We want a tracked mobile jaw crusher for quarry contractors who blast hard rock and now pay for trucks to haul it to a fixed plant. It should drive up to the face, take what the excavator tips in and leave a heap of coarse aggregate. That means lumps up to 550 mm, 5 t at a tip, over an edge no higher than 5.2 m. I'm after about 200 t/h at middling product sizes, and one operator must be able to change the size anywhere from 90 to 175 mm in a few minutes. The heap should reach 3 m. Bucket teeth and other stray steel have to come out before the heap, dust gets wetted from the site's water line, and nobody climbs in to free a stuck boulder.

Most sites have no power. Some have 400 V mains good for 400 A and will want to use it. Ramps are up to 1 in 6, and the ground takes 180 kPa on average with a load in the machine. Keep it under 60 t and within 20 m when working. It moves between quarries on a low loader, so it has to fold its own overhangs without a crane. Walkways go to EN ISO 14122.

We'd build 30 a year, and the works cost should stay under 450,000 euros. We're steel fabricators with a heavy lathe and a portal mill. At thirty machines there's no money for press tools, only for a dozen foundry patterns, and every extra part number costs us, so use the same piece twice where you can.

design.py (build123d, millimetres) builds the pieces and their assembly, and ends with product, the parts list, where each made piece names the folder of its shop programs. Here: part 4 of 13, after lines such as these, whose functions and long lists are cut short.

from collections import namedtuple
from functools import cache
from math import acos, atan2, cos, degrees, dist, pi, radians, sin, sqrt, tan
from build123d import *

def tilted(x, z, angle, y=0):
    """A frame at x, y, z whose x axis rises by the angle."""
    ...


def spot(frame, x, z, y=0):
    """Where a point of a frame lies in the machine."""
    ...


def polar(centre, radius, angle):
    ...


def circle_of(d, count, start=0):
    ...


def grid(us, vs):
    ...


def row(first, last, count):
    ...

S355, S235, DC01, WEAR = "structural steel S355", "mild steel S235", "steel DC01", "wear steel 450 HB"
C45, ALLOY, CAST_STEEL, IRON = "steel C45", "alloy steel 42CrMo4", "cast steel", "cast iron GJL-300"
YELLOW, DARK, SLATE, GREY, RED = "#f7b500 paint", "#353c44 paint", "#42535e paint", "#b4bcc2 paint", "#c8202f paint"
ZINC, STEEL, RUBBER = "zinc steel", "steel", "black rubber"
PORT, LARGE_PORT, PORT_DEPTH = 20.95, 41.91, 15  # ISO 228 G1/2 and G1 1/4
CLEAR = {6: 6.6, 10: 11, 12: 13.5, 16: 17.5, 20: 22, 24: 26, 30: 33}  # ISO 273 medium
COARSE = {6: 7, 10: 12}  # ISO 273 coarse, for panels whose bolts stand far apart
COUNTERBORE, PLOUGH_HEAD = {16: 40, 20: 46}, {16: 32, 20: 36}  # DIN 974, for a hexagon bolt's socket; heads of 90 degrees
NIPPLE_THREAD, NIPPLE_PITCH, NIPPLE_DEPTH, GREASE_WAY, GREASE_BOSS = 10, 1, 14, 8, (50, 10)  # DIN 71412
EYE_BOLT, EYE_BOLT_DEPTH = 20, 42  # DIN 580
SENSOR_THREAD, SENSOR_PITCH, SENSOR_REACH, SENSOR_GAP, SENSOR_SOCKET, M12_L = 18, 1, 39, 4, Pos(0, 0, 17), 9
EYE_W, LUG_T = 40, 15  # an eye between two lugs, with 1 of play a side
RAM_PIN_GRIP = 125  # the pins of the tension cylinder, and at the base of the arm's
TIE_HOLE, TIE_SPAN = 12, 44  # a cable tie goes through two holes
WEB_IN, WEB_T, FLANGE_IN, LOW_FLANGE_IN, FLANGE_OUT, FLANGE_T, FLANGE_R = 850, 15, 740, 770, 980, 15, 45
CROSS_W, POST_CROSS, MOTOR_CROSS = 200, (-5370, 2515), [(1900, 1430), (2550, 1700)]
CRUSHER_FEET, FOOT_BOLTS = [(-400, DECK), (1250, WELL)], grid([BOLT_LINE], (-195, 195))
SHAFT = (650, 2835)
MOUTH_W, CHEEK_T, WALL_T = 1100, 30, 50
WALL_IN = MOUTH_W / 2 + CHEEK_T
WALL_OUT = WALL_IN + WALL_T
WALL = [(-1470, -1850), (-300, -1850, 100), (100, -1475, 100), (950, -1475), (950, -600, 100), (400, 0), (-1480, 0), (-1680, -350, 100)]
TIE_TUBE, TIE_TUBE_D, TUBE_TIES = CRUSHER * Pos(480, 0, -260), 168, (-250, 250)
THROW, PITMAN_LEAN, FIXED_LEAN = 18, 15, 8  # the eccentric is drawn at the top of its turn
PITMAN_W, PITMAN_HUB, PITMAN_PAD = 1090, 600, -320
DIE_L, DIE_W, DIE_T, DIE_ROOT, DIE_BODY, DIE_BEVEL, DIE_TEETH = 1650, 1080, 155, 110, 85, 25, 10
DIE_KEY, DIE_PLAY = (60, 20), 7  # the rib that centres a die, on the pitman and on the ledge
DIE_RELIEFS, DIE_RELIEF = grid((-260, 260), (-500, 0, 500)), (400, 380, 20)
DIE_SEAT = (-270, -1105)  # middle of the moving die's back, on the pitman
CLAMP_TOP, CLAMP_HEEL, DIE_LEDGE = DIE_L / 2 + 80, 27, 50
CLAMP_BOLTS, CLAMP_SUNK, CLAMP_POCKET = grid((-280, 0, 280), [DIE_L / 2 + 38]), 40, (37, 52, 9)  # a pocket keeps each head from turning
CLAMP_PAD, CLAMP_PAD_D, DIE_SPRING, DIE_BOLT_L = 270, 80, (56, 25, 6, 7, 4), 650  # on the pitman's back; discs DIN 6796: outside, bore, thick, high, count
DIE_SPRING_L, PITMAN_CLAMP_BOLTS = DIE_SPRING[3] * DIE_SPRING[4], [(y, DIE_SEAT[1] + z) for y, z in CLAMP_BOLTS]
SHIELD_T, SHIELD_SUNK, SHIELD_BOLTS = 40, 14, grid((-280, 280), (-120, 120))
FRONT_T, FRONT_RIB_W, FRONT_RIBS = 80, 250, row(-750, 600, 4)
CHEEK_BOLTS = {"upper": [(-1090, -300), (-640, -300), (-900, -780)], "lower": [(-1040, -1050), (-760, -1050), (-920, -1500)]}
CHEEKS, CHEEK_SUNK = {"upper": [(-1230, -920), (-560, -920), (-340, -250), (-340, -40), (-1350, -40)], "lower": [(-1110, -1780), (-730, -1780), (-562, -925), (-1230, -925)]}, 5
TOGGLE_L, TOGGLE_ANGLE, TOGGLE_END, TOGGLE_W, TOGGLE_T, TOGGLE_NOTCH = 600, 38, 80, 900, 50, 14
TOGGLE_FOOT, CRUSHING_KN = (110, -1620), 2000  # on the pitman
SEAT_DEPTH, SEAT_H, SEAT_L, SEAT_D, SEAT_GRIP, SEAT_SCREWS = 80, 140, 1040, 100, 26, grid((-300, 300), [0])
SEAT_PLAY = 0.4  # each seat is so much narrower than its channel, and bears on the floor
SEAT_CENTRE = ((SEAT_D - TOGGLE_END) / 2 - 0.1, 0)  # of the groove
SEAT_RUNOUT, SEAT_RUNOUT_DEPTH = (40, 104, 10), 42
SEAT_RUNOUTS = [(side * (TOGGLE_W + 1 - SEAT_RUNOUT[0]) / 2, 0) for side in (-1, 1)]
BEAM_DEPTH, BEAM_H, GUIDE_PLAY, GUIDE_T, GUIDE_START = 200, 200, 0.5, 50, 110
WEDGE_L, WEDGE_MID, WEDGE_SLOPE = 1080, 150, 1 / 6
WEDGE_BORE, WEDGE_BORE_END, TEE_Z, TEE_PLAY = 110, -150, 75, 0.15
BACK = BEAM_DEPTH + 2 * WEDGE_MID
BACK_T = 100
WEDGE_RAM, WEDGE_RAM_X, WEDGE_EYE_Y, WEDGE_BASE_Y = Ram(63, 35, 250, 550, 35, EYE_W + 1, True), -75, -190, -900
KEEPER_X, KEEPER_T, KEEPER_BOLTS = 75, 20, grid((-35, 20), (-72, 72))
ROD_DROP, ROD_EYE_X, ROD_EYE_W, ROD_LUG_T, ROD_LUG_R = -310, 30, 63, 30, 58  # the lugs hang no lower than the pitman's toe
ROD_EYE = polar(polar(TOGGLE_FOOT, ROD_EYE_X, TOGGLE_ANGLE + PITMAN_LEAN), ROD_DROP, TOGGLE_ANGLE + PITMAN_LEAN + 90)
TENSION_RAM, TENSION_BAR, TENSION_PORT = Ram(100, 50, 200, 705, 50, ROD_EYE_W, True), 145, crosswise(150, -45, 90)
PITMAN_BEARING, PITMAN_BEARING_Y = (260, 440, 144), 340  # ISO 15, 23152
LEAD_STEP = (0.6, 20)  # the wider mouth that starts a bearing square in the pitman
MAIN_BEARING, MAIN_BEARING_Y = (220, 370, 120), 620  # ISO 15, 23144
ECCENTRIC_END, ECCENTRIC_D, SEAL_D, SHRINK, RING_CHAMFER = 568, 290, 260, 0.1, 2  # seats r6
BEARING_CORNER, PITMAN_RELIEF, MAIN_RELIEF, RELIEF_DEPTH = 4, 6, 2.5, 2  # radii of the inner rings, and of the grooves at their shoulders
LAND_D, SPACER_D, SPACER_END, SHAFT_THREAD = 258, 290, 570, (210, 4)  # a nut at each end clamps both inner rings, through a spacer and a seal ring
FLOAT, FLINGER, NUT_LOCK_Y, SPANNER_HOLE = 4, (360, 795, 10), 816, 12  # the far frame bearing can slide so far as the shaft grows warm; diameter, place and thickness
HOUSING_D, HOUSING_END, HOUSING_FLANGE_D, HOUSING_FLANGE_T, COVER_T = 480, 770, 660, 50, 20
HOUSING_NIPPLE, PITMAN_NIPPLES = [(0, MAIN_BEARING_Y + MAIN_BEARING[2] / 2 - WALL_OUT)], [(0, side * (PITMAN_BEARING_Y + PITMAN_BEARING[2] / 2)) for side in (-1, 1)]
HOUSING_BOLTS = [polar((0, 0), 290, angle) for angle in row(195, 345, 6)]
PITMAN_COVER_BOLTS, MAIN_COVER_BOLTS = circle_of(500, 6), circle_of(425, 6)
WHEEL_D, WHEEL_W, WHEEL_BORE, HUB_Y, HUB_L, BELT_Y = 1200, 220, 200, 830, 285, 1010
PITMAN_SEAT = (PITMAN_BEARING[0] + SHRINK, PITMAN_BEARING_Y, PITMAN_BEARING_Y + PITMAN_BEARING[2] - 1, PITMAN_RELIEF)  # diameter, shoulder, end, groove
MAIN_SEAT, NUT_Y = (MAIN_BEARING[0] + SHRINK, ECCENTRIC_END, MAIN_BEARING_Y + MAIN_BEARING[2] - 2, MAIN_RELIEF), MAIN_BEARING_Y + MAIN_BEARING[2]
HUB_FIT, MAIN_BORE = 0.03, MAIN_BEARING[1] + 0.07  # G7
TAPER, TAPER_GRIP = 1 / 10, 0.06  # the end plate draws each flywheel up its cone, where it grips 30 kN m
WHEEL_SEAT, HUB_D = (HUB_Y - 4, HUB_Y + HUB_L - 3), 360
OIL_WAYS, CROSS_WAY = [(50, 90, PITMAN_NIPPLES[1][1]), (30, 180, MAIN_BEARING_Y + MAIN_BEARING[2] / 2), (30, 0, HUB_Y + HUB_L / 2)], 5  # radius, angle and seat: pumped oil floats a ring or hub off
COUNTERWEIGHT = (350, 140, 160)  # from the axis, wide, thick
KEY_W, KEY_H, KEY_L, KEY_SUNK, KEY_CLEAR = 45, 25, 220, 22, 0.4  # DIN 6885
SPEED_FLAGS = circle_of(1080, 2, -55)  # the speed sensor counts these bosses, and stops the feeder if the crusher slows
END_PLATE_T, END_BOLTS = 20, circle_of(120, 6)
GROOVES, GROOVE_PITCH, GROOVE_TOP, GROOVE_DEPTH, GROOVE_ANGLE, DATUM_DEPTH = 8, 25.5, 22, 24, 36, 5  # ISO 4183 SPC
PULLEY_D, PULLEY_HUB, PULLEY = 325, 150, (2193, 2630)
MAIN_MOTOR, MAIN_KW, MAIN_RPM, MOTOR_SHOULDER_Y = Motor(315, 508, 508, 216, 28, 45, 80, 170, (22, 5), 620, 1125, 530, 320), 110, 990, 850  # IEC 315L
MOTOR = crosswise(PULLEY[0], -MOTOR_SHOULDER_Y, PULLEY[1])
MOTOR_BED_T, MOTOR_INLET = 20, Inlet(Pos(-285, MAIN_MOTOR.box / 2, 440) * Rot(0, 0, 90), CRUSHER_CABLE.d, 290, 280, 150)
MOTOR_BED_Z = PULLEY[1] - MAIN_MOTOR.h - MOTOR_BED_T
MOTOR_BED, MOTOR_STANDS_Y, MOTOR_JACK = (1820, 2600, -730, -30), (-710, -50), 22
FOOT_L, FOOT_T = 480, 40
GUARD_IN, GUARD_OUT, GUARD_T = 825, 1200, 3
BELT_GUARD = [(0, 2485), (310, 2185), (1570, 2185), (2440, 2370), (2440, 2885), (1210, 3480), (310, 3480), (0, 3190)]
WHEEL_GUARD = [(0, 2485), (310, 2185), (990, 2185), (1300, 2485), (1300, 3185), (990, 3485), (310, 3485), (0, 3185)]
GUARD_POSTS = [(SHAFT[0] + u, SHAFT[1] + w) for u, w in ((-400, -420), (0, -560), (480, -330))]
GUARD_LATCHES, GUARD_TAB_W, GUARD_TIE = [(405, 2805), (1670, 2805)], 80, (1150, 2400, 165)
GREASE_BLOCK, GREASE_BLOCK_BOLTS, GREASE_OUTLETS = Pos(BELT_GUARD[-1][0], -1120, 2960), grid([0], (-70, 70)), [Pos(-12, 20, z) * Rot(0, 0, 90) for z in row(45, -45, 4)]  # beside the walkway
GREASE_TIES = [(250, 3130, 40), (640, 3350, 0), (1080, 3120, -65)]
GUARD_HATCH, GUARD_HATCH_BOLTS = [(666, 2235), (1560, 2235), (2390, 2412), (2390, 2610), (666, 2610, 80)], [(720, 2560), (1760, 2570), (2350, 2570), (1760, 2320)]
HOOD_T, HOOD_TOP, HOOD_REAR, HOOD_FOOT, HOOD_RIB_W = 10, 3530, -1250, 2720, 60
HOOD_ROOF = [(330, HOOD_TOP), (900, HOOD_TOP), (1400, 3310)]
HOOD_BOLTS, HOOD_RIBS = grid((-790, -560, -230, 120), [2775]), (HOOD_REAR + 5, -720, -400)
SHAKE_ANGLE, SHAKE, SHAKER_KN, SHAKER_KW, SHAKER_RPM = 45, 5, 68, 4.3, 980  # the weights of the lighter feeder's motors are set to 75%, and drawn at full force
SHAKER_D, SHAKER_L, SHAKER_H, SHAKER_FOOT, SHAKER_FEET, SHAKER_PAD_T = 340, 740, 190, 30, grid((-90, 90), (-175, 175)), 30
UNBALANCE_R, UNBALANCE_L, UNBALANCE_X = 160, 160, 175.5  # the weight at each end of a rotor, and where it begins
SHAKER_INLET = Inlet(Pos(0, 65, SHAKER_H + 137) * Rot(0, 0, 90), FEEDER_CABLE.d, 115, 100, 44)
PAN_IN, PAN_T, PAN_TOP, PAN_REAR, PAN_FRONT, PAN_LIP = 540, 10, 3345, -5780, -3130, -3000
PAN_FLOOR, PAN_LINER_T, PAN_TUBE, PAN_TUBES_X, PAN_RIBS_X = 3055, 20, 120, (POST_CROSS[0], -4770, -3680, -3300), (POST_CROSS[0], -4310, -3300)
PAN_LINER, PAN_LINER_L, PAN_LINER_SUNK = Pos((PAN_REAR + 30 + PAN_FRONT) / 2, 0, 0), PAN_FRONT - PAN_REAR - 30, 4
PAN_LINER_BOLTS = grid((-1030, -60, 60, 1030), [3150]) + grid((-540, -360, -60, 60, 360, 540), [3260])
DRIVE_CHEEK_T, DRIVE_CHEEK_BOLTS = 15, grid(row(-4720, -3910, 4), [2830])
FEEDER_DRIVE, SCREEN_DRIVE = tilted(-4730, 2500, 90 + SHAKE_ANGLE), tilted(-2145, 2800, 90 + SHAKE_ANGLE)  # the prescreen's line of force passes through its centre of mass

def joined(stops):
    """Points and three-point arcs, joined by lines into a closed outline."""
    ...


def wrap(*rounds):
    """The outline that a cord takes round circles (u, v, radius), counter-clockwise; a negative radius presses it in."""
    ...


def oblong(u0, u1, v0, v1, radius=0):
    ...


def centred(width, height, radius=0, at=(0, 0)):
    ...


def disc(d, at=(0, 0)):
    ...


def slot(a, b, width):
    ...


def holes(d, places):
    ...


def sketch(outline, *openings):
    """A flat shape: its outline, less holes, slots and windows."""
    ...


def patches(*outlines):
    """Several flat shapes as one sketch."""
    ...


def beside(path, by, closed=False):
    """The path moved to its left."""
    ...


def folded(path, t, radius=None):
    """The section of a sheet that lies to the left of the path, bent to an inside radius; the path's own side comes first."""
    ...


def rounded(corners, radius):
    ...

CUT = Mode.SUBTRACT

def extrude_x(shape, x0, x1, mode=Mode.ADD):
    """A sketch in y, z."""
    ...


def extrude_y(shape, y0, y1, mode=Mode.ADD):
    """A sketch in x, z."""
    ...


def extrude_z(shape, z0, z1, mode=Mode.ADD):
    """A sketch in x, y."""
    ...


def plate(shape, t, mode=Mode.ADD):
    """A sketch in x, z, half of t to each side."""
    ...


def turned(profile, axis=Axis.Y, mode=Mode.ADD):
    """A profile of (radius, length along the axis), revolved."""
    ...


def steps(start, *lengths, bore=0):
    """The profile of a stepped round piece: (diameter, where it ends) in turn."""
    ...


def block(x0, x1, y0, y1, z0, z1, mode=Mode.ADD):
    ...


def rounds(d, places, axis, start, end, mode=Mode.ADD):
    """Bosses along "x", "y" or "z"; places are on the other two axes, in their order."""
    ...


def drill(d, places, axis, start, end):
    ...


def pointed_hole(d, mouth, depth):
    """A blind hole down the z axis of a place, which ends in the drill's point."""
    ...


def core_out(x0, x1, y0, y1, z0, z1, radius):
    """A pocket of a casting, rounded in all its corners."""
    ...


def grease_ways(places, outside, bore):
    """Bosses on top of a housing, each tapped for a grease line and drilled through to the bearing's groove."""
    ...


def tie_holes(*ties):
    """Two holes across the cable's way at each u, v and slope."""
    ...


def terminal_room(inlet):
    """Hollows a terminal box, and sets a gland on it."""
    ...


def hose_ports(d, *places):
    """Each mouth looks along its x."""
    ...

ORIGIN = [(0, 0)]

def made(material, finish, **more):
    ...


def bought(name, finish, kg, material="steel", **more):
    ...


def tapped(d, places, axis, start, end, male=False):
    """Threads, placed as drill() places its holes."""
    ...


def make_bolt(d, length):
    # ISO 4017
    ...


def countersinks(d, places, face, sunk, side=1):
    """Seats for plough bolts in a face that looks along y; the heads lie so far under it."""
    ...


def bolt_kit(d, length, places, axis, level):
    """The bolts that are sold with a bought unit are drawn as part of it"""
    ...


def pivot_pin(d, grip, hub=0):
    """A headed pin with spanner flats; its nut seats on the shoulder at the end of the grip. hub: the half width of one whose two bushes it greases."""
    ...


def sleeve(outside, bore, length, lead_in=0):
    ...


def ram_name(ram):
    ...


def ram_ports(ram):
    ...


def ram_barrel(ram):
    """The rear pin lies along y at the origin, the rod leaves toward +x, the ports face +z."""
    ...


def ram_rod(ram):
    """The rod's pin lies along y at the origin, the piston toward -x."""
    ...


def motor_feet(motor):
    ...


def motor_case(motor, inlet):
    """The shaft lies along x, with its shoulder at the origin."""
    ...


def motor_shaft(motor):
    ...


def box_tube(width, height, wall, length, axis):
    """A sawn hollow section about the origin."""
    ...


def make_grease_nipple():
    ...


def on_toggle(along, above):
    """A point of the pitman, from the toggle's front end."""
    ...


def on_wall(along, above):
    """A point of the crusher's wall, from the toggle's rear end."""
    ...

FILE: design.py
def wall_window():
    """Toggle beam and wedges go in through it, and slide in it."""
    return [(*on_wall(along, above), 10) for along, above, _ in oblong(-45, BACK + 12, -BEAM_H / 2 - GUIDE_PLAY, BEAM_H / 2 + GUIDE_PLAY)]


@made(S355, YELLOW)
def make_crusher_wall():
    with BuildPart() as piece:
        plate(sketch(WALL, disc(HOUSING_D), wall_window(), *holes(30, HOUSING_BOLTS), *holes(CLEAR[20], CHEEK_BOLTS["upper"] + CHEEK_BOLTS["lower"]),
                     *holes(16, [(x - SHAFT[0], z - SHAFT[1]) for x, z in HOOD_BOLTS] + [on_wall(BACK + KEEPER_X + u, v) for u, v in KEEPER_BOLTS])), WALL_T)
    return piece.part


@made(S355, YELLOW)
def make_wall_rib():
    with BuildPart() as piece:
        plate(sketch([(0, 0), (30, 0), (90, 150), (90, 950), (30, 1050), (0, 1050)]), 40)
    return piece.part


@made(S355, YELLOW)
def make_front_wall():
    with BuildPart() as piece:
        extrude_x(sketch(oblong(-WALL_IN, WALL_IN, -DIE_L / 2 - 60, CLAMP_TOP + 50), *holes(CLEAR[24], CLAMP_BOLTS)), 0, FRONT_T)
    return piece.part


@made(S355, YELLOW)
def make_frame_rib():
    with BuildPart() as piece:
        extrude_z(sketch(oblong(0, FRONT_RIB_W, -WALL_IN, WALL_IN)), -25, 25)
    return piece.part


@made(S355, YELLOW)
def make_die_ledge():
    # The fixed die's lower bevel hooks behind one, and another backs its wedge.
    with BuildPart() as piece:
        plate(sketch([(0, -DIE_L / 2), (-DIE_BODY, DIE_BEVEL - DIE_L / 2), (-DIE_BODY, -DIE_L / 2 - DIE_LEDGE), (0, -DIE_L / 2 - DIE_LEDGE)]), DIE_W)
        block(2 - DIE_KEY[1], 0, -DIE_KEY[0] / 2, DIE_KEY[0] / 2, -DIE_L / 2, DIE_BEVEL - DIE_L / 2)
    return piece.part


@made(CAST_STEEL, "cast iron")
def make_jaw_die():
    # It ends in a tooth at one side and a gap at the other, so that the teeth of one die face the gaps of the other; the two are reversed together. 14 % manganese steel
    width = MOUTH_W - 2 * DIE_PLAY
    across = row(-width / 2, width / 2, 2 * DIE_TEETH + 2)
    teeth = [(-DIE_T if k % 2 else -DIE_ROOT, y, 12 * (0 < k <= 2 * DIE_TEETH)) for k, y in enumerate(across)]
    wide, high, deep = DIE_RELIEF
    with BuildPart() as piece:
        extrude_z(sketch([(0, -width / 2), *teeth, (0, width / 2)], centred(2 * DIE_KEY[1], DIE_KEY[0] + 1)), -DIE_L / 2, DIE_L / 2)
        for end in (-1, 1):
            plate(sketch([(0, end * DIE_L / 2), (-DIE_BODY, end * (DIE_L / 2 - DIE_BEVEL)), (-DIE_T, end * (DIE_L / 2 - DIE_BEVEL)), (-DIE_T, end * DIE_L / 2)]), width, CUT)
        for y, z in DIE_RELIEFS:
            core_out(-deep, 2 * deep, y - wide / 2, y + wide / 2, z - high / 2, z + high / 2, 18)
        drill(45, grid((across[6], across[-8]), (-250, 250)), "x", -DIE_T, 0)  # cored for the lifting tool
    return piece.part


@made(WEAR, STEEL)
def make_die_wedge():
    # Its heel stands on the wall, so that the bolts press its toe onto the die's bevel. They are tightened from behind the jaw.
    with BuildPart() as piece:
        plate(sketch([(-DIE_BODY / 10, DIE_L / 2 - DIE_BEVEL / 10), (-DIE_BODY / 10, CLAMP_TOP - CLAMP_HEEL), (0, CLAMP_TOP - CLAMP_HEEL), (0, CLAMP_TOP), (-DIE_BODY, CLAMP_TOP), (-DIE_BODY, DIE_L / 2 - DIE_BEVEL)]), DIE_W)
        drill(CLEAR[24], CLAMP_BOLTS, "x", -DIE_BODY, 0)
        extrude_x(patches(*[centred(*CLAMP_POCKET, at) for at in CLAMP_BOLTS]), -DIE_BODY, CLAMP_SUNK - DIE_BODY, CUT)
        drill(EYE_BOLT, grid((-140, 140), [CLAMP_BOLTS[0][1]]), "x", -DIE_BODY, 0)  # for eye bolts, and to jack it off
    return piece.part


@bought("hexagon head through bolt M24x650, class 10.9", ZINC, 2.4, threads=tapped(24, ORIGIN, "z", -DIE_BOLT_L, 80 - DIE_BOLT_L, True))
def make_die_bolt():
    return make_bolt(24, DIE_BOLT_L)


@bought("pack of four conical washers DIN 6796 for M24, in series, 31 free and 28 fitted", "blackened steel", 0.37, "spring steel")
def make_die_washer_pack():
    # It keeps the wedge tight while the die beds in.
    outside, bore, thick, high, count = DIE_SPRING
    with BuildPart() as piece:
        turned(steps(0, (outside, DIE_SPRING_L), bore=bore), Axis.Z)
        for z in range(high, count * high, 2 * high):
            turned([(bore / 2 + 2, z), (outside / 2, z + thick - high), (outside / 2, z + high - thick)], Axis.Z, CUT)
    return piece.part

def cheek(which, seats=True):
    """Both faces are countersunk, so that it serves either wall."""
    with BuildPart() as piece:
        plate(sketch(CHEEKS[which]), CHEEK_T)
        if seats:
            drill(CLEAR[20], CHEEK_BOLTS[which], "y", -CHEEK_T, CHEEK_T)
            for side in (-1, 1):
                countersinks(20, CHEEK_BOLTS[which], CHEEK_T / 2, CHEEK_SUNK, side)
    return piece.part


@made(WEAR, STEEL)
def make_upper_cheek():
    return cheek("upper")


@made(WEAR, STEEL)
def make_lower_cheek():
    return cheek("lower")


@made(S355, YELLOW)
def make_back_wall():
    with BuildPart() as piece:
        extrude_x(sketch(centred(2 * WALL_IN, BEAM_H + 2 * (GUIDE_PLAY + GUIDE_T))), 0, BACK_T)
    return piece.part


@made(S355, YELLOW)
def make_beam_guide():
    with BuildPart() as piece:
        extrude_z(sketch(oblong(GUIDE_START, BACK, -WALL_IN, WALL_IN)), -GUIDE_T / 2, GUIDE_T / 2)
    return piece.part


@made(S355, YELLOW)
def make_tie_tube():
    with BuildPart() as piece:
        turned(steps(-WALL_IN, (TIE_TUBE_D, WALL_IN), bore=143))
        drill(TIE_HOLE, grid((-TIE_SPAN / 2, TIE_SPAN / 2), TUBE_TIES), "z", 0, TIE_TUBE_D)
    return piece.part


@made(S355, YELLOW)
def make_crusher_foot():
    with BuildPart() as piece:
        extrude_z(sketch(oblong(WALL_OUT, FLANGE_OUT, -FOOT_L / 2, FOOT_L / 2), *holes(CLEAR[30], FOOT_BOLTS)), 0, FOOT_T)
    return piece.part


@made(S355, YELLOW)
def make_foot_gusset():
    with BuildPart() as piece:
        plate(sketch([(0, 0), (320, 0), (320, 30), (40, 190), (0, 190)]), 50)
    return piece.part


@made(S355, YELLOW)
def make_swivel_lug():
    top = -ROD_DROP - BEAM_H / 2 - GUIDE_PLAY - GUIDE_T
    with BuildPart() as piece:
        plate(sketch(wrap((0, 0, ROD_LUG_R), (160, top, 0), (-80, top, 0)), disc(TENSION_RAM.pin)), ROD_LUG_T)
    return piece.part


def bearing_bore(d, shoulder, mouth):
    """The seat of an outer ring, with a lead-in."""
    return [(0, shoulder), (d / 2, shoulder), (d / 2, mouth - RING_CHAMFER), (d / 2 + RING_CHAMFER, mouth), (0, mouth)]


@made(CAST_STEEL, YELLOW)
def make_pitman():
    seat, toe, shoulder = DIE_SEAT[0], DIE_SEAT[1] - DIE_L / 2, DIE_SEAT[1] + CLAMP_TOP
    with BuildPart() as piece:
        plate(sketch([(0, 200), (PITMAN_PAD, 200, 20), (PITMAN_PAD, shoulder), (seat, shoulder), (seat, toe), (seat - DIE_BODY, toe + DIE_BEVEL), (seat - DIE_BODY, toe - 60, 15), (-180, toe - 60, 60),
                      (*on_toggle(-130, -130), 40), on_toggle(0, -130), on_toggle(0, -SEAT_H / 2), on_toggle(-SEAT_DEPTH, -SEAT_H / 2), on_toggle(-SEAT_DEPTH, SEAT_H / 2),
                      on_toggle(0, SEAT_H / 2), (*on_toggle(0, 125), 20), (280, -80)]), PITMAN_W)
        for y in (-340, 0, 340):
            core_out(seat + 80, 400, y - 135, y + 135, -1450, -330, 50)  # pockets between four ribs
        block(seat + 2 - DIE_KEY[1], seat, -DIE_KEY[0] / 2, DIE_KEY[0] / 2, toe + 100, toe + DIE_L - 100)
        rounds(PITMAN_HUB, ORIGIN, "y", -PITMAN_W / 2, PITMAN_W / 2)
        for y in (-ROD_EYE_W / 2 - 1 - ROD_LUG_T, ROD_EYE_W / 2 + 1):
            extrude_y(sketch(wrap((*ROD_EYE, ROD_LUG_R), (*on_toggle(-20, -110), 0), (*on_toggle(-300, -30), 0)), disc(TENSION_RAM.pin, ROD_EYE)), y, y + ROD_LUG_T)
        plate(sketch(wrap((-80, 350, 55), (-180, 220, 0), (20, 280, 0)), disc(50, (-80, 350))), 50)  # lifting eye
        drill(PITMAN_BEARING[1] - 40, ORIGIN, "y", -PITMAN_W / 2, PITMAN_W / 2)
        for side in (-1, 1):
            drill(PITMAN_BEARING[1], ORIGIN, "y", side * PITMAN_BEARING_Y, side * PITMAN_W / 2)
            drill(PITMAN_BEARING[1] + LEAD_STEP[0], ORIGIN, "y", side * (PITMAN_W / 2 - LEAD_STEP[1]), side * PITMAN_W / 2)
            drill(16, PITMAN_COVER_BOLTS, "y", side * (PITMAN_W / 2 - 42), side * PITMAN_W / 2)
        grease_ways(PITMAN_NIPPLES, PITMAN_HUB, PITMAN_BEARING[1])
        rounds(CLAMP_PAD_D, PITMAN_CLAMP_BOLTS, "x", CLAMP_PAD - 60, CLAMP_PAD)
        drill(CLEAR[24], PITMAN_CLAMP_BOLTS, "x", seat, CLAMP_PAD)
        drill(16, SHIELD_BOLTS, "x", PITMAN_PAD, PITMAN_PAD + 40)
        with Locations(*heads(tilted(*TOGGLE_FOOT, TOGGLE_ANGLE + PITMAN_LEAN), SEAT_SCREWS, "x", -SEAT_DEPTH)):
            Hole(8, 40)
    return piece.part


@made(WEAR, STEEL)
def make_pitman_shield():
    with BuildPart() as piece:
        extrude_x(sketch(oblong(-DIE_W / 2, DIE_W / 2, -195, 280), *holes(CLEAR[16], SHIELD_BOLTS)), -SHIELD_T, 0)
        drill(COUNTERBORE[16], SHIELD_BOLTS, "x", -SHIELD_T, SHIELD_SUNK - SHIELD_T)
    return piece.part


@made(ALLOY, STEEL)
def make_toggle_seat():
    # The toggle's end rolls dry in the wider groove: the line of contact moves 11 degrees each way, inside the angle of friction, at 330 N/mm2 under 600 kN.
    # The groove runs out into a pocket at each end, whose wall keeps the toggle from wandering.
    with BuildPart() as piece:
        plate(sketch(centred(SEAT_DEPTH, SEAT_H - SEAT_PLAY, at=(-SEAT_DEPTH / 2, 0))), SEAT_L)
        extrude_x(patches(*[centred(*SEAT_RUNOUT, at) for at in SEAT_RUNOUTS]), -SEAT_RUNOUT_DEPTH, 0, CUT)
        drill(SEAT_D, [SEAT_CENTRE], "y", SEAT_RUNOUTS[0][0], SEAT_RUNOUTS[1][0])
        drill(CLEAR[16], SEAT_SCREWS, "x", -SEAT_DEPTH, 0)
        drill(COUNTERBORE[16], SEAT_SCREWS, "x", SEAT_GRIP - SEAT_DEPTH, 0)
    return piece.part


def toggle_section(end_d):
    """Two round ends, blended into the plate."""
    blend, run = 30, 52
    low, high = [[(x, side * (TOGGLE_T / 2 + blend), -blend) for x in (run, TOGGLE_L - run)] for side in (-1, 1)]
    return sketch(wrap((0, 0, end_d / 2), *low, (TOGGLE_L, 0, end_d / 2), *high[::-1]))


@made(IRON, RED)
def make_toggle():
    # The notch bends the row of holes, which breaks at about three times the crushing force when steel gets between the dies; in work its tension is 22 N/mm2.
    with BuildPart() as piece:
        plate(toggle_section(TOGGLE_END), TOGGLE_W)
        drill(120, grid([TOGGLE_L / 2], row(-300, 300, 4)), "z", -TOGGLE_T, TOGGLE_T)
        drill(TOGGLE_END, [(TOGGLE_L / 2, (TOGGLE_T + TOGGLE_END) / 2 - TOGGLE_NOTCH)], "y", -TOGGLE_W / 2, TOGGLE_W / 2)
    return piece.part


@made(S355, YELLOW)
def make_toggle_beam():
    with BuildPart() as piece:
        plate(sketch(oblong(0, BEAM_DEPTH, -BEAM_H / 2, BEAM_H / 2), oblong(0, SEAT_DEPTH, -SEAT_H / 2, SEAT_H / 2)), 2 * (WALL_OUT + GUIDE_PLAY))
        drill(16, SEAT_SCREWS, "x", SEAT_DEPTH, SEAT_DEPTH + 40)
        for side in (-1, 1):
            drill(16, [(BEAM_DEPTH - KEEPER_X - u, v) for u, v in KEEPER_BOLTS], "y", side * (WALL_OUT - 42), side * (WALL_OUT + 1))
    return piece.part


def tee(tongue):
    """The tongue of one wedge runs in the other's T-slot, DIN 650 size 18. Sizes are into the sloping face, and up."""
    play, way = TEE_PLAY * tongue, -1 if tongue else 1
    half = [(-1, 9 - play), (14 + play, 9 - play), (14 + play, 15 - play), (26 - play, 15 - play)]
    return [(way * u, TEE_Z + v) for u, v in half] + [(way * u, TEE_Z - v) for u, v in half[::-1]]


def setting_wedge(tongue):
    """Its cylinder lies in the bore."""
    rise = WEDGE_SLOPE * WEDGE_L / 2
    face = Plane((-WEDGE_MID, 0, 0), x_dir=(1, -WEDGE_SLOPE, 0), z_dir=(-WEDGE_SLOPE, -1, 0))
    with BuildPart() as piece:
        extrude_z(sketch([(0, -WEDGE_L / 2), (0, WEDGE_L / 2), (rise - WEDGE_MID, WEDGE_L / 2), (-rise - WEDGE_MID, -WEDGE_L / 2)]), -BEAM_H / 2, BEAM_H / 2)
        extrude(face * sketch(tee(tongue)), amount=WEDGE_L / 2 + 20, both=True, mode=Mode.ADD if tongue else CUT)
        plate(sketch(centred(4 * WEDGE_MID, 2 * BEAM_H)), WEDGE_L, Mode.INTERSECT)
        drill(WEDGE_BORE, [(WEDGE_RAM_X, 0)], "y", -WEDGE_L / 2, WEDGE_BORE_END)
        drill(WEDGE_RAM.pin, [(WEDGE_RAM_X, WEDGE_EYE_Y)], "z", -BEAM_H / 2, BEAM_H / 2)
        drill(EYE_BOLT, [(WEDGE_RAM_X, -70)], "z", BEAM_H / 2 - EYE_BOLT_DEPTH, BEAM_H / 2)
    return piece.part


@made(C45, YELLOW)
def make_rear_wedge():
    return setting_wedge(False)


@made(C45, YELLOW)
def make_front_wedge():
    return setting_wedge(True)


@made(ALLOY, STEEL)
def make_wedge_pin():
    # Of heat-treated bar. It spans the bore, and the stalled cylinder bends it with 310 N/mm2 at most.
    with BuildPart() as piece:
        rounds(WEDGE_RAM.pin + 0.045, ORIGIN, "z", 5 - BEAM_H / 2, BEAM_H / 2 - 5)
        chamfer(piece.edges().filter_by(GeomType.CIRCLE), 1.5)
    return piece.part


@made(S355, YELLOW)
def make_keeper_plate():
    with BuildPart() as piece:
        plate(sketch(centred(130, 280, 15), *holes(CLEAR[16], KEEPER_BOLTS)), KEEPER_T)
    return piece.part


@made(S355, YELLOW)
def make_wedge_lug():
    eye = (WEDGE_RAM_X - KEEPER_X, WEDGE_BASE_Y + WALL_OUT + KEEPER_T)
    with BuildPart() as piece:
        extrude_z(sketch([(55, 0), (-55, 0), (-55, eye[1] + 45, 20), (eye[0] - 45, eye[1] + 45, 30), (eye[0] - 45, eye[1] - 50, 30), (55, eye[1] - 50, 70)], disc(WEDGE_RAM.pin, eye)), -LUG_T / 2, LUG_T / 2)
    return piece.part


@bought(ram_name(WEDGE_RAM), GREY, 8)
def make_wedge_barrel():
    return ram_barrel(WEDGE_RAM)


@bought(ram_name(WEDGE_RAM), "chrome", 5)
def make_wedge_rod():
    return ram_rod(WEDGE_RAM)


TENSIONER = f"toggle tension cylinder {TENSION_RAM.bore}/{TENSION_RAM.rod} x {TENSION_RAM.stroke} with 0.75 l gas accumulator, {TENSION_BAR} bar, sealed self-lubricating eye bearings for {TENSION_RAM.pin} mm pins"


@bought(TENSIONER, GREY, 29)
def make_tension_barrel():
    # The rod's side is under pressure; the other breathes through a filter.
    x, _, z = TENSION_PORT.position
    with BuildPart() as piece:
        add(ram_barrel(TENSION_RAM))
        block(x - 55, x + 35, -45, 45, 56, z + 25)
        turned([(0, 45), (20, 45), (20, 75), (60, 75, 35), (60, 215, 45), (0, 215)], Axis((x, 0, z - 10), (0, 1, 0)))
        hose_ports(PORT, TENSION_PORT)
        drill(8, [(x, z)], "y", -45, 45)
        drill(8, [(x, 0)], "z", 56, z)
        drill(8, ram_ports(TENSION_RAM)[:1], "z", 56, z + 25)
    return piece.part


@bought(TENSIONER, "chrome", 13)
def make_tension_rod():
    return ram_rod(TENSION_RAM)


@made(ALLOY, ZINC)
def make_ram_pin():
    return pivot_pin(TENSION_RAM.pin, RAM_PIN_GRIP)


def ground_seat(d, shoulder, end, radius):
    """From a relief groove at its shoulder to a lead-in; both slope at 15 degrees."""
    root, flat = d / 2 - RELIEF_DEPTH, shoulder + radius + 1
    return [(root, shoulder, radius), (root, flat), (d / 2, flat + RELIEF_DEPTH / tan(radians(15))), (d / 2, end - 3), (d / 2 - 0.8, end)]


def both_ends(half):
    """The profile of a shaft whose two ends are alike."""
    return [(r, -y, *radius) for r, y, *radius in half[::-1]] + half


def cone(y):
    """The radius of a flywheel's bore, so far from the machine's middle."""
    return (WHEEL_BORE - TAPER * (y - HUB_Y)) / 2


def wheel_seat(stock=0):
    return [(cone(y) + TAPER_GRIP / 2 + stock, y) for y in WHEEL_SEAT]


SHAFT_NECK, SHAFT_LAND = grid([SHAFT_THREAD[0] / 2], (MAIN_SEAT[2], WHEEL_SEAT[0])), grid([LAND_D / 2], (PITMAN_SEAT[2], ECCENTRIC_END))


@made("alloy steel 34CrNiMo6", STEEL)
def make_eccentric_shaft():
    end = WHEEL_SEAT[1]
    with BuildPart() as piece:
        turned(both_ends([(WHEEL_BORE / 2, PITMAN_SEAT[2]), (MAIN_BEARING[0] / 2 + 1, ECCENTRIC_END), *ground_seat(*MAIN_SEAT), *SHAFT_NECK, *wheel_seat(), (0, end)]))
        turned(both_ends([(ECCENTRIC_D / 2, PITMAN_BEARING_Y), *ground_seat(*PITMAN_SEAT), *SHAFT_LAND, (0, ECCENTRIC_END)]), Axis((0, 0, THROW), (0, 1, 0)))
        for side in (-1, 1):
            mid = side * (HUB_Y + HUB_L / 2)
            extrude_z(sketch(slot((0, mid - (KEY_L - KEY_W) / 2), (0, mid + (KEY_L - KEY_W) / 2), KEY_W)), WHEEL_BORE / 2 - KEY_SUNK, WHEEL_BORE / 2, CUT)
            drill(20, END_BOLTS, "y", side * (end - 45), side * end)
            for radius, angle, y in OIL_WAYS:
                pointed_hole(GREASE_WAY, *heads(tilted(0, 0, angle), [(radius, 0)], "y" if side > 0 else "-y", side * end), end + CROSS_WAY - y)
                with Locations(tilted(0, 0, angle)):
                    drill(NIPPLE_THREAD, [(radius, 0)], "y", side * (end - NIPPLE_DEPTH), side * end)
                    drill(CROSS_WAY, [(side * y, 0)], "x", radius, ECCENTRIC_D)
    return piece.part


def bearing_outer(bore, outside, width):
    """Grease goes round the groove, and through the holes in between the rows of rollers."""
    race = 0.41 * outside + 0.09 * bore
    with BuildPart() as piece:
        turned(joined([[Vector(outside / 2, 0)], [Vector(outside / 2, width)], [Vector(sqrt(race ** 2 - (y - width / 2) ** 2), y) for y in (width, width / 2, 0)]]))
        turned(centred(6, 16, at=(outside / 2, width / 2)), mode=CUT)
        drill(9, [(0, width / 2)], "z", -outside / 2, outside / 2)
    return piece.part


def bearing_inner(bore, outside, width):
    """The ring with its two rows of rollers."""
    race, roller = 0.41 * outside + 0.09 * bore, 0.22 * (outside - bore)
    pitch = 2 * sqrt(race ** 2 - (0.42 * width) ** 2) - roller - 0.2
    with BuildPart() as piece:
        turned(steps(0, (pitch - 0.8 * roller, width), bore=bore))
        chamfer(piece.edges().filter_by(GeomType.CIRCLE).group_by(SortBy.RADIUS)[0], BEARING_CORNER)
        for start in (0.08, 0.54):
            rounds(roller, circle_of(pitch, 20), "y", start * width, (start + 0.38) * width)
    return piece.part


@bought("spherical roller bearing 23152 C3 W33, 260 x 440 x 144", "ground steel", 38)
def make_pitman_bearing_outer():
    return bearing_outer(*PITMAN_BEARING)


@bought("spherical roller bearing 23152 C3 W33, 260 x 440 x 144", "ground steel", 52)
def make_pitman_bearing_inner():
    return bearing_inner(*PITMAN_BEARING)


@bought("spherical roller bearing 23144 C3 W33, 220 x 370 x 120", "ground steel", 22)
def make_main_bearing_outer():
    return bearing_outer(*MAIN_BEARING)


@bought("spherical roller bearing 23144 C3 W33, 220 x 370 x 120", "ground steel", 31)
def make_main_bearing_inner():
    return bearing_inner(*MAIN_BEARING)


def bearing_cover(spigot, depth, outside, bolts, seal=SEAL_D):
    """The spigot holds the outer ring; two grease grooves in the bore are the labyrinth."""
    with BuildPart() as piece:
        turned(steps(-depth, (spigot - 0.1, 0), (outside, COVER_T), bore=seal + 1))
        chamfer([group.sort_by(SortBy.RADIUS)[-1] for group in piece.edges().filter_by(GeomType.CIRCLE).group_by(Axis.Y)[::2]], RING_CHAMFER)
        turned([(0, -depth), (spigot / 2 - 20, -depth), (spigot / 2 - 20, -14, 10), (0, -14)], mode=CUT)
        for y in (-8, 6):
            drill(seal + 13, ORIGIN, "y", y, y + 6)
        drill(CLEAR[16], bolts, "y", 0, COVER_T)
    return piece.part


@made(IRON, YELLOW)
def make_pitman_cover():
    return bearing_cover(PITMAN_BEARING[1], PITMAN_W / 2 - PITMAN_BEARING_Y - PITMAN_BEARING[2] - 0.3, 550, PITMAN_COVER_BOLTS, SPACER_D)


@made(IRON, YELLOW)
def make_main_cover():
    return bearing_cover(MAIN_BEARING[1], HOUSING_END - NUT_Y - 0.3, HOUSING_D, MAIN_COVER_BOLTS)


@made(IRON, YELLOW)
def make_floating_cover():
    return bearing_cover(MAIN_BEARING[1], HOUSING_END - NUT_Y - FLOAT, HOUSING_D, MAIN_COVER_BOLTS)


@made(CAST_STEEL, YELLOW)
def make_bearing_housing():
    # It lies in the wall's saddle, and its flange is bolted round this. The origin is on the wall's outer face.
    shoulder, mouth = MAIN_BEARING_Y - WALL_OUT, HOUSING_END - WALL_OUT
    with BuildPart() as piece:
        turned([(0, 0), (HOUSING_FLANGE_D / 2, 0), (HOUSING_FLANGE_D / 2, HOUSING_FLANGE_T, 5), (HOUSING_D / 2, HOUSING_FLANGE_T, 16), (HOUSING_D / 2, mouth), (0, mouth)])
        block(-HOUSING_FLANGE_D, HOUSING_FLANGE_D, 0, mouth, 0, HOUSING_FLANGE_D, CUT)
        turned(steps(5 - WALL_T, (HOUSING_D, mouth)))
        turned(steps(-WALL_T, (SEAL_D + 1, shoulder - 8), (MAIN_BEARING[1] - 36, shoulder)), mode=CUT)
        turned(bearing_bore(MAIN_BORE, shoulder, mouth), mode=CUT)
        drill(SEAL_D + 13, ORIGIN, "y", shoulder - 25, shoulder - 19)
        grease_ways(HOUSING_NIPPLE, HOUSING_D, MAIN_BEARING[1])
        drill(CLEAR[30], HOUSING_BOLTS, "y", 0, HOUSING_FLANGE_T)
        drill(16, MAIN_COVER_BOLTS, "y", mouth - 42, mouth)
    return piece.part


@made(C45, STEEL)
def make_bearing_spacer():
    return sleeve(SPACER_D, LAND_D + 0.2, SPACER_END - PITMAN_BEARING_Y - PITMAN_BEARING[2], 1)


@made(C45, STEEL)
def make_inner_seal_ring():
    # Its collar covers the end of the eccentric spacer all round.
    with BuildPart() as piece:
        turned(steps(0, (SPACER_D + 2 * THROW + 4, 10), (SEAL_D, MAIN_BEARING_Y - SPACER_END), bore=MAIN_BEARING[0] + 0.2))
        chamfer(piece.edges().filter_by(GeomType.CIRCLE).group_by(SortBy.RADIUS)[0], RING_CHAMFER)
    return piece.part


@made(C45, STEEL)
def make_labyrinth_ring():
    # It is the shaft's nut too: a pin spanner turns it, and a grub screw locks it.
    d, y, t = FLINGER
    with BuildPart() as piece:
        turned(steps(NUT_Y, (SEAL_D, y), (d, y + t), (SEAL_D, WHEEL_SEAT[0]), bore=SHAFT_THREAD[0]))
        drill(10, [(0, NUT_LOCK_Y)], "z", 0, SEAL_D)
        for side in (-1, 1):
            pointed_hole(SPANNER_HOLE, *heads(HOME, [(NUT_LOCK_Y, 0)], "x" if side > 0 else "-x", side * SEAL_D / 2), SPANNER_HOLE)
    return piece.part


@bought("parallel key DIN 6885 A 45 x 25 x 220", STEEL, 1.85)
def make_flywheel_key():
    with BuildPart() as piece:
        extrude_z(sketch(slot((0, (KEY_W - KEY_L) / 2), (0, (KEY_L - KEY_W) / 2), KEY_W)), 0, KEY_H)
    return piece.part


def vees(radius, mid, depth):
    """The flanks of the belt grooves, as (radius, length along the axis)."""
    root = GROOVE_TOP / 2 - depth * tan(radians(GROOVE_ANGLE / 2))
    middles = [mid + GROOVE_PITCH * (k - (GROOVES - 1) / 2) for k in range(GROOVES)]
    return [corner for y in middles for corner in ((radius, y - GROOVE_TOP / 2), (radius - depth, y - root), (radius - depth, y + root), (radius, y + GROOVE_TOP / 2))]


@made(IRON, YELLOW)
def make_grooved_flywheel():
    # The weight cast into the web lies opposite the key and the eccentric. Both wheels are alike.
    mid, outside, inside = BELT_Y - HUB_Y, WHEEL_D / 2, WHEEL_D / 2 - 120
    near, far = mid - WHEEL_W / 2, mid + WHEEL_W / 2
    with BuildPart() as piece:
        turned([(cone(HUB_Y), 0), (HUB_D / 2, 0), (HUB_D / 2, mid - 30, 30), (inside, mid - 30, 30), (inside, near), (outside, near), *vees(outside, mid, GROOVE_DEPTH),
                (outside, far), (inside, far), (inside, mid + 30, 30), (HUB_D / 2, mid + 30, 30), (HUB_D / 2, HUB_L), (cone(HUB_Y + HUB_L), HUB_L)])
        extrude_y(sketch(slot((-120, -COUNTERWEIGHT[0]), (120, -COUNTERWEIGHT[0]), COUNTERWEIGHT[1])), mid - COUNTERWEIGHT[2] / 2, mid + COUNTERWEIGHT[2] / 2)
        rounds(60, SPEED_FLAGS, "y", GUARD_IN + SENSOR_REACH + SENSOR_GAP - HUB_Y, near)
        drill(150, [polar((0, 0), 330, angle) for angle in row(-10, 190, 4)], "y", 0, HUB_L)
        block(-KEY_W / 2, KEY_W / 2, 0, HUB_L, 0, WHEEL_BORE / 2 + KEY_H - KEY_SUNK + KEY_CLEAR, CUT)
    return piece.part


@made(S355, YELLOW)
def make_shaft_end_plate():
    with BuildPart() as piece:
        extrude_y(sketch(disc(280), *holes(21, END_BOLTS)), 0, END_PLATE_T)  # ISO 273 fine
    return piece.part


@bought("IEC foot motor 315L B3, 110 kW, 990 rpm, 400 V", YELLOW, 1000, "cast iron")
def make_crusher_motor_case():
    return motor_case(MAIN_MOTOR, MOTOR_INLET)


@bought("IEC foot motor 315L B3, 110 kW, 990 rpm, 400 V", STEEL, 50, threads=tapped(20, ORIGIN, "x", MAIN_MOTOR.e, MAIN_MOTOR.e - 42))
def make_crusher_motor_shaft():
    return motor_shaft(MAIN_MOTOR)


@made(IRON, YELLOW)
def make_motor_pulley():
    mid, outside, bore = BELT_Y - MOTOR_SHOULDER_Y, PULLEY_D / 2, MAIN_MOTOR.d / 2
    with BuildPart() as piece:
        turned([(bore, 0), (PULLEY_HUB / 2, 0), (PULLEY_HUB / 2, mid - WHEEL_W / 2, 15), (outside, mid - WHEEL_W / 2), *vees(outside, mid, GROOVE_DEPTH), (outside, mid + WHEEL_W / 2),
                (outside - 45, mid + WHEEL_W / 2), (outside - 50, MAIN_MOTOR.e + 2, 20), (bore, MAIN_MOTOR.e + 2)])
        block(-MAIN_MOTOR.key[0] / 2, MAIN_MOTOR.key[0] / 2, 0, MAIN_MOTOR.e + 2, 0, bore + MAIN_MOTOR.key[1] + KEY_CLEAR, CUT)
    return piece.part


@made(S355, ZINC)
def make_pulley_washer():
    with BuildPart() as piece:
        extrude_x(sketch(disc(115), disc(CLEAR[20])), 0, 12)
    return piece.part


@bought("banded wedge belt 8 x SPC 5600", RUBBER, 18, "rubber", flexible=True)
def make_drive_belt():
    path = wrap((0, 0, WHEEL_D / 2), (dist(SHAFT, PULLEY), 0, PULLEY_D / 2))
    ribs = vees(WHEEL_D / 2, 0, 18)
    section = sketch([*ribs, (WHEEL_D / 2 + 3, ribs[-1][1]), (WHEEL_D / 2 + 3, ribs[0][1])])
    with BuildPart() as piece:
        sweep(Plane((0, 0, 0), x_dir=(-1, 0, 0), z_dir=(0, 0, -1)) * section, Plane.XZ * path)
    return piece.part


def guard_back(outline, *openings):
    with BuildPart() as piece:
        plate(sketch(rounded(outline, 2.5 * GUARD_T), disc(HUB_D + 30, SHAFT), *holes(CLEAR[16], GUARD_POSTS), *openings), GUARD_T)
    return piece.part


def guard_rim(outline, upper, side, fixings=()):
    """Half of the band round a guard; the halves meet at the middle of its upright ends. Three tabs on that side take the bolts of the face."""
    rear, front = (outline[0][0], SHAFT[1]), (outline[3][0], (outline[3][1] + outline[4][1]) / 2)
    half = (GUARD_OUT - GUARD_IN) / 2 - GUARD_T
    tab = [(side * (half - 15), -GUARD_T), (side * half, -GUARD_T), (side * half, 38)][::side]
    with BuildPart() as piece:
        plate(sketch(folded([front, *outline[4:], rear] if upper else [rear, *outline[:4], front], GUARD_T)), 2 * half)
        for place in guard_tabs(outline)[3 * upper:][:3]:
            extrude(place * sketch(centred(GUARD_TAB_W + 8, 24, at=(0, side * half))), amount=-GUARD_T, mode=CUT)
            extrude(place * (Plane.YZ * sketch(folded(tab, GUARD_T))), amount=GUARD_TAB_W / 2, both=True)
        drill(6, guard_bolts(outline), "y", -half, half)
        if fixings:
            drill(6, fixings, "x", rear[0], rear[0] + GUARD_T)
    return piece.part


def guard_tabs(outline):
    """Frames on the middles of the inside of the rim's sides, z pointing inward."""
    inside = beside(outline, GUARD_T, closed=True)
    return [aimed(HOME, ((a[0] + b[0]) / 2, (a[1] + b[1]) / 2), a, b) for k, (a, b) in enumerate(zip(inside, inside[1:])) if k != 3]


def guard_bolts(outline):
    return [(spot(tab, 0, 20).X, spot(tab, 0, 20).Z) for tab in guard_tabs(outline)]


def guard_vents(top, first=0):
    """Four rows of zigzag slots."""
    return [[(x, z), (x + 35, z - 22), (x + 70, z), (x + 70, z + 11), (x + 35, z - 11), (x, z + 11)] for x, z in grid(row(440, 1160, 10)[first:], row(top - 195, top, 4))]


@made(S235, YELLOW)
def make_belt_guard_back():
    return guard_back(BELT_GUARD, slot((PULLEY[0] - 30, PULLEY[1]), (PULLEY[0] + 60, PULLEY[1]), 270), *tie_holes(*GREASE_TIES))


@bought("grease nipple block, four ways, outlets M10x1, with its nipples and two bolts M6x30", ZINC, 1.1, threads=tapped(6, GREASE_BLOCK_BOLTS, "x", 0, 6, True))
def make_grease_block():
    # A line leads from it to each of the crusher's four bearings.
    with BuildPart() as piece:
        extrude_x(sketch(centred(40, 160, 3)), -24, 0)
        bolt_kit(6, 30, GREASE_BLOCK_BOLTS, "-x", -24)
        hose_ports(NIPPLE_THREAD, *GREASE_OUTLETS)
        with Locations(*heads(GREASE_OUTLETS, ORIGIN, "-x", -40)):
            add(make_grease_nipple())
            drill(2, ORIGIN, "z", -40, 0)
    return piece.part


@made(S235, YELLOW)
def make_wheel_guard_back():
    return guard_back(WHEEL_GUARD, disc(SENSOR_THREAD, (SHAFT[0] + SPEED_FLAGS[0][0], SHAFT[1] + SPEED_FLAGS[0][1])), *tie_holes(GUARD_TIE))


@made(S235, YELLOW)
def make_belt_guard_top():
    return guard_rim(BELT_GUARD, True, -1, [(GREASE_BLOCK.position.Y + (GUARD_IN + GUARD_OUT) / 2, GREASE_BLOCK.position.Z + z) for _, z in GREASE_BLOCK_BOLTS])


@made(S235, YELLOW)
def make_belt_guard_bottom():
    return guard_rim(BELT_GUARD, False, -1)


@made(S235, YELLOW)
def make_wheel_guard_rim():
    return guard_rim(WHEEL_GUARD, False, 1)


@made(S235, YELLOW)
def make_belt_guard_face():
    with BuildPart() as piece:
        plate(sketch(rounded(BELT_GUARD, 2.5 * GUARD_T), *guard_vents(3345), *[vent for vent in guard_vents(2500) if vent[2][0] < GUARD_HATCH[0][0]], *[centred(90, 50, 8, at) for at in GUARD_LATCHES],
                     [(680, 2270, 10), (1550, 2270), (1700, 2370), (2340, 2450), (2340, 2530), (680, 2530, 10)], *holes(COARSE[6], guard_bolts(BELT_GUARD)), *holes(6, GUARD_HATCH_BOLTS)), GUARD_T)
    return piece.part


@made(S235, YELLOW)
def make_belt_guard_hatch():
    # It comes off to try the belt's tension.
    with BuildPart() as piece:
        plate(sketch(GUARD_HATCH, *guard_vents(2500, 3), *holes(CLEAR[6], GUARD_HATCH_BOLTS)), GUARD_T)
    return piece.part


@made(S235, YELLOW)
def make_wheel_guard_face():
    with BuildPart() as piece:
        plate(sketch(rounded(WHEEL_GUARD, 2.5 * GUARD_T), *[slot((400, z), (900, z), 10) for z in row(3150, 3345, 4) + row(2305, 2500, 4)], *holes(COARSE[6], guard_bolts(WHEEL_GUARD))), GUARD_T)
    return piece.part


@made(S355, DARK)
def make_motor_stand():
    (x0, z0), (x1, z1) = [(x, z + CROSS_W / 2) for x, z in MOTOR_CROSS]
    with BuildPart() as piece:
        plate(sketch([(x0 - 80, z0), (x0 + 80, z0), (2300, z1, 100), (x1 + 80, z1), (MOTOR_BED[1], MOTOR_BED_Z), (MOTOR_BED[0], MOTOR_BED_Z)], centred(400, 220, 80, (2200, 2040))), 15)
    return piece.part


@made(S355, DARK)
def make_motor_bed():
    # The motor slides in the slots to tighten the belt.
    feet = [spot(MOTOR, along, 0, across) for along, across in motor_feet(MAIN_MOTOR)]
    with BuildPart() as piece:
        extrude_z(sketch(oblong(*MOTOR_BED, 15), *[slot((foot.X - 40, foot.Y), (foot.X + 50, foot.Y), CLEAR[24]) for foot in feet]), 0, MOTOR_BED_T)
    return piece.part


@made(S355, DARK)
def make_motor_jack_block():
    with BuildPart() as piece:
        extrude_x(sketch(oblong(-35, 35, 0, 50), disc(20, (0, MOTOR_JACK))), 0, 30)
    return piece.part


@bought("snap-in recessed grip 90 x 50", "black plastic", 0.04, "PA6")
def make_guard_grip():
    with BuildPart() as piece:
        extrude_y(sketch(centred(104, 64, 12)), -3, 0)
        extrude_y(sketch(centred(90, 50, 8)), 0, 28)
        extrude_y(sketch(centred(40, 51.2)), GUARD_T, GUARD_T + 2)  # barbs
        extrude_y(sketch(centred(86, 46, 6)), -3, 26, CUT)
    return piece.part


@made(S235, YELLOW)
def make_guard_post():
    with BuildPart() as piece:
        turned(steps(0, (50, GUARD_IN - WALL_OUT)))
        drill(16, ORIGIN, "y", GUARD_IN - WALL_OUT - 36, GUARD_IN - WALL_OUT)
    return piece.part


@made(S355, YELLOW)
def make_inlet_side():
    with BuildPart() as piece:
        plate(sketch([(HOOD_REAR, 2490), (-1060, 2490), (-930, HOOD_FOOT), (220, HOOD_FOOT), (300, 3200, 100), (HOOD_ROOF[2][0], 3200), *HOOD_ROOF[:0:-1], (HOOD_REAR, HOOD_TOP)], *holes(CLEAR[16], HOOD_BOLTS)), HOOD_T)
    return piece.part


@made(S355, YELLOW)
def make_inlet_rib():
    with BuildPart() as piece:
        plate(sketch([(0, HOOD_FOOT), (20, HOOD_FOOT), (HOOD_RIB_W, HOOD_FOOT + 80), (HOOD_RIB_W, HOOD_TOP - HOOD_T), (0, HOOD_TOP - HOOD_T)]), HOOD_T)
    return piece.part

@made(S355, YELLOW)
def make_inlet_rail():
    with BuildPart() as piece:
        extrude_z(sketch(centred(HOOD_RIBS[1] - HOOD_RIBS[0] - HOOD_T, HOOD_RIB_W)), 0, HOOD_T)
    return piece.part


@made(S355, YELLOW)
def make_inlet_coping():
    with BuildPart() as piece:
        extrude_z(sketch(oblong(HOOD_REAR, HOOD_ROOF[1][0], -HOOD_RIB_W / 2, HOOD_RIB_W / 2)), -HOOD_T, 0)
    return piece.part


@made(S235, YELLOW)
def make_inlet_roof():
    with BuildPart() as piece:
        plate(sketch(folded([*HOOD_ROOF[::-1], (HOOD_ROOF[0][0], 3290)], 5)), 2 * WALL_OUT)
    return piece.part


@made(S235, YELLOW)
def make_roof_rib():
    length = dist(*HOOD_ROOF[1:])
    with BuildPart() as piece:
        plate(sketch([(20, 0), (length, 0), (length - 30, 40), (110, 40)]), 8)
    return piece.part


# ---- Pan feeder and prescreen
SHAKER = f"unbalance motor {SHAKER_KN} kN, {SHAKER_KW} kW, 400 V, {SHAKER_RPM} rpm, with adjustable weights and its four bolts M24x55"


@bought(SHAKER, YELLOW, 135, "cast iron", threads=tapped(24, SHAKER_FEET, "z", 0, SHAKER_FOOT - 55, True))
def make_shaker_case():
    half, axis = [(110, 0), (110, 120), (SHAKER_D / 2 + 8, 135), (SHAKER_D / 2 + 8, 165), (SHAKER_D / 2, 165), (SHAKER_D / 2, SHAKER_L / 2, 40), (0, SHAKER_L / 2)], Axis((0, 0, SHAKER_H), (1, 0, 0))
    with BuildPart() as piece:
        turned(half[1:] + [(r, -x, *radius) for r, x, *radius in half[:0:-1]], axis)
        extrude_x(sketch([(-205, 0), (205, 0), (205, SHAKER_FOOT), (140, SHAKER_FOOT), (105, SHAKER_H), (-105, SHAKER_H), (-140, SHAKER_FOOT), (-205, SHAKER_FOOT)]), -119, 119)
        extrude_z(sketch(centred(130, 130, 15)), SHAKER_H, SHAKER_H + 165)  # terminal box
        terminal_room(SHAKER_INLET)
        bolt_kit(24, 55, SHAKER_FEET, "z", SHAKER_FOOT)
        room, wall, end = 2 * UNBALANCE_R + 6, UNBALANCE_X - 0.5, SHAKER_L / 2 - 30
        turned(steps(-SHAKER_L / 2, (10, -end), (room, -wall), (60.1, wall), (room, end)), axis, CUT)
    return piece.part


@bought(SHAKER, STEEL, 129)
def make_shaker_rotor():
    with BuildPart() as piece:
        rounds(60, ORIGIN, "x", -UNBALANCE_X - UNBALANCE_L, UNBALANCE_X + UNBALANCE_L)
        for start in (-UNBALANCE_X - UNBALANCE_L, UNBALANCE_X):
            extrude_x(sketch(joined([[Vector(*polar((0, 0), UNBALANCE_R, angle)) for angle in (180, 270, 360)], [Vector(0, 50)]])), start, start + UNBALANCE_L)
    return piece.part


@made(S355, YELLOW)
def make_pan_side():
    with BuildPart() as piece:
        plate(sketch([(PAN_REAR, 2860), (-4900, 2860), (-4820, 2780), (-3810, 2780), (-3730, 2860), (PAN_FRONT, 2860), (PAN_FRONT, PAN_TOP), (PAN_REAR, PAN_TOP)],
                     *holes(CLEAR[20], DRIVE_CHEEK_BOLTS), *holes(CLEAR[16], [(PAN_LINER.position.X + x, z) for x, z in PAN_LINER_BOLTS])), PAN_T)
    return piece.part


@made(S355, YELLOW)
def make_pan_floor():
    # Its back is folded up.
    with BuildPart() as piece:
        plate(sketch(folded([(PAN_REAR, PAN_TOP), (PAN_REAR, PAN_FLOOR), (PAN_FRONT, PAN_FLOOR)], PAN_T)), 2 * PAN_IN)
    return piece.part


@made(WEAR, STEEL)
def make_pan_floor_liner():
    half = PAN_IN - PAN_LINER_T - 12  # room for the weld beside each side liner
    with BuildPart() as piece:
        extrude_z(sketch(oblong(PAN_REAR + 30, PAN_LIP, -half, half)), 0, PAN_LINER_T)
    return piece.part


@made(WEAR, STEEL)
def make_pan_side_liner(seats=True):
    with BuildPart() as piece:
        plate(sketch(oblong(-PAN_LINER_L / 2, PAN_LINER_L / 2, PAN_FLOOR + PAN_T, PAN_TOP - 20)), PAN_LINER_T)
        if seats:
            drill(CLEAR[16], PAN_LINER_BOLTS, "y", -PAN_LINER_T, PAN_LINER_T)
            countersinks(16, PAN_LINER_BOLTS, PAN_LINER_T / 2, PAN_LINER_SUNK)
    return piece.part


@made(S355, YELLOW)
def make_pan_tube():
    return box_tube(PAN_TUBE, PAN_TUBE, 10, 2 * PAN_IN, "y")


@made(S355, YELLOW)
def make_pan_rib():
    with BuildPart() as piece:
        plate(sketch([(0, 2890), (25, 2890), (70, 2960), (70, PAN_TOP - 40), (25, PAN_TOP), (0, PAN_TOP)]), 12)
    return piece.part


@made(S355, YELLOW)
def make_drive_cheek():
    low, high = [(at.X, at.Z) for at in (spot(FEEDER_DRIVE, along, -SHAKER_PAD_T) for along in (-350, 350))]
    with BuildPart() as piece:
        plate(sketch([(-4800, 2885), high, low, (-3830, 2740, 60), (-3830, 2885)], *holes(CLEAR[20], DRIVE_CHEEK_BOLTS)), DRIVE_CHEEK_T)
    return piece.part
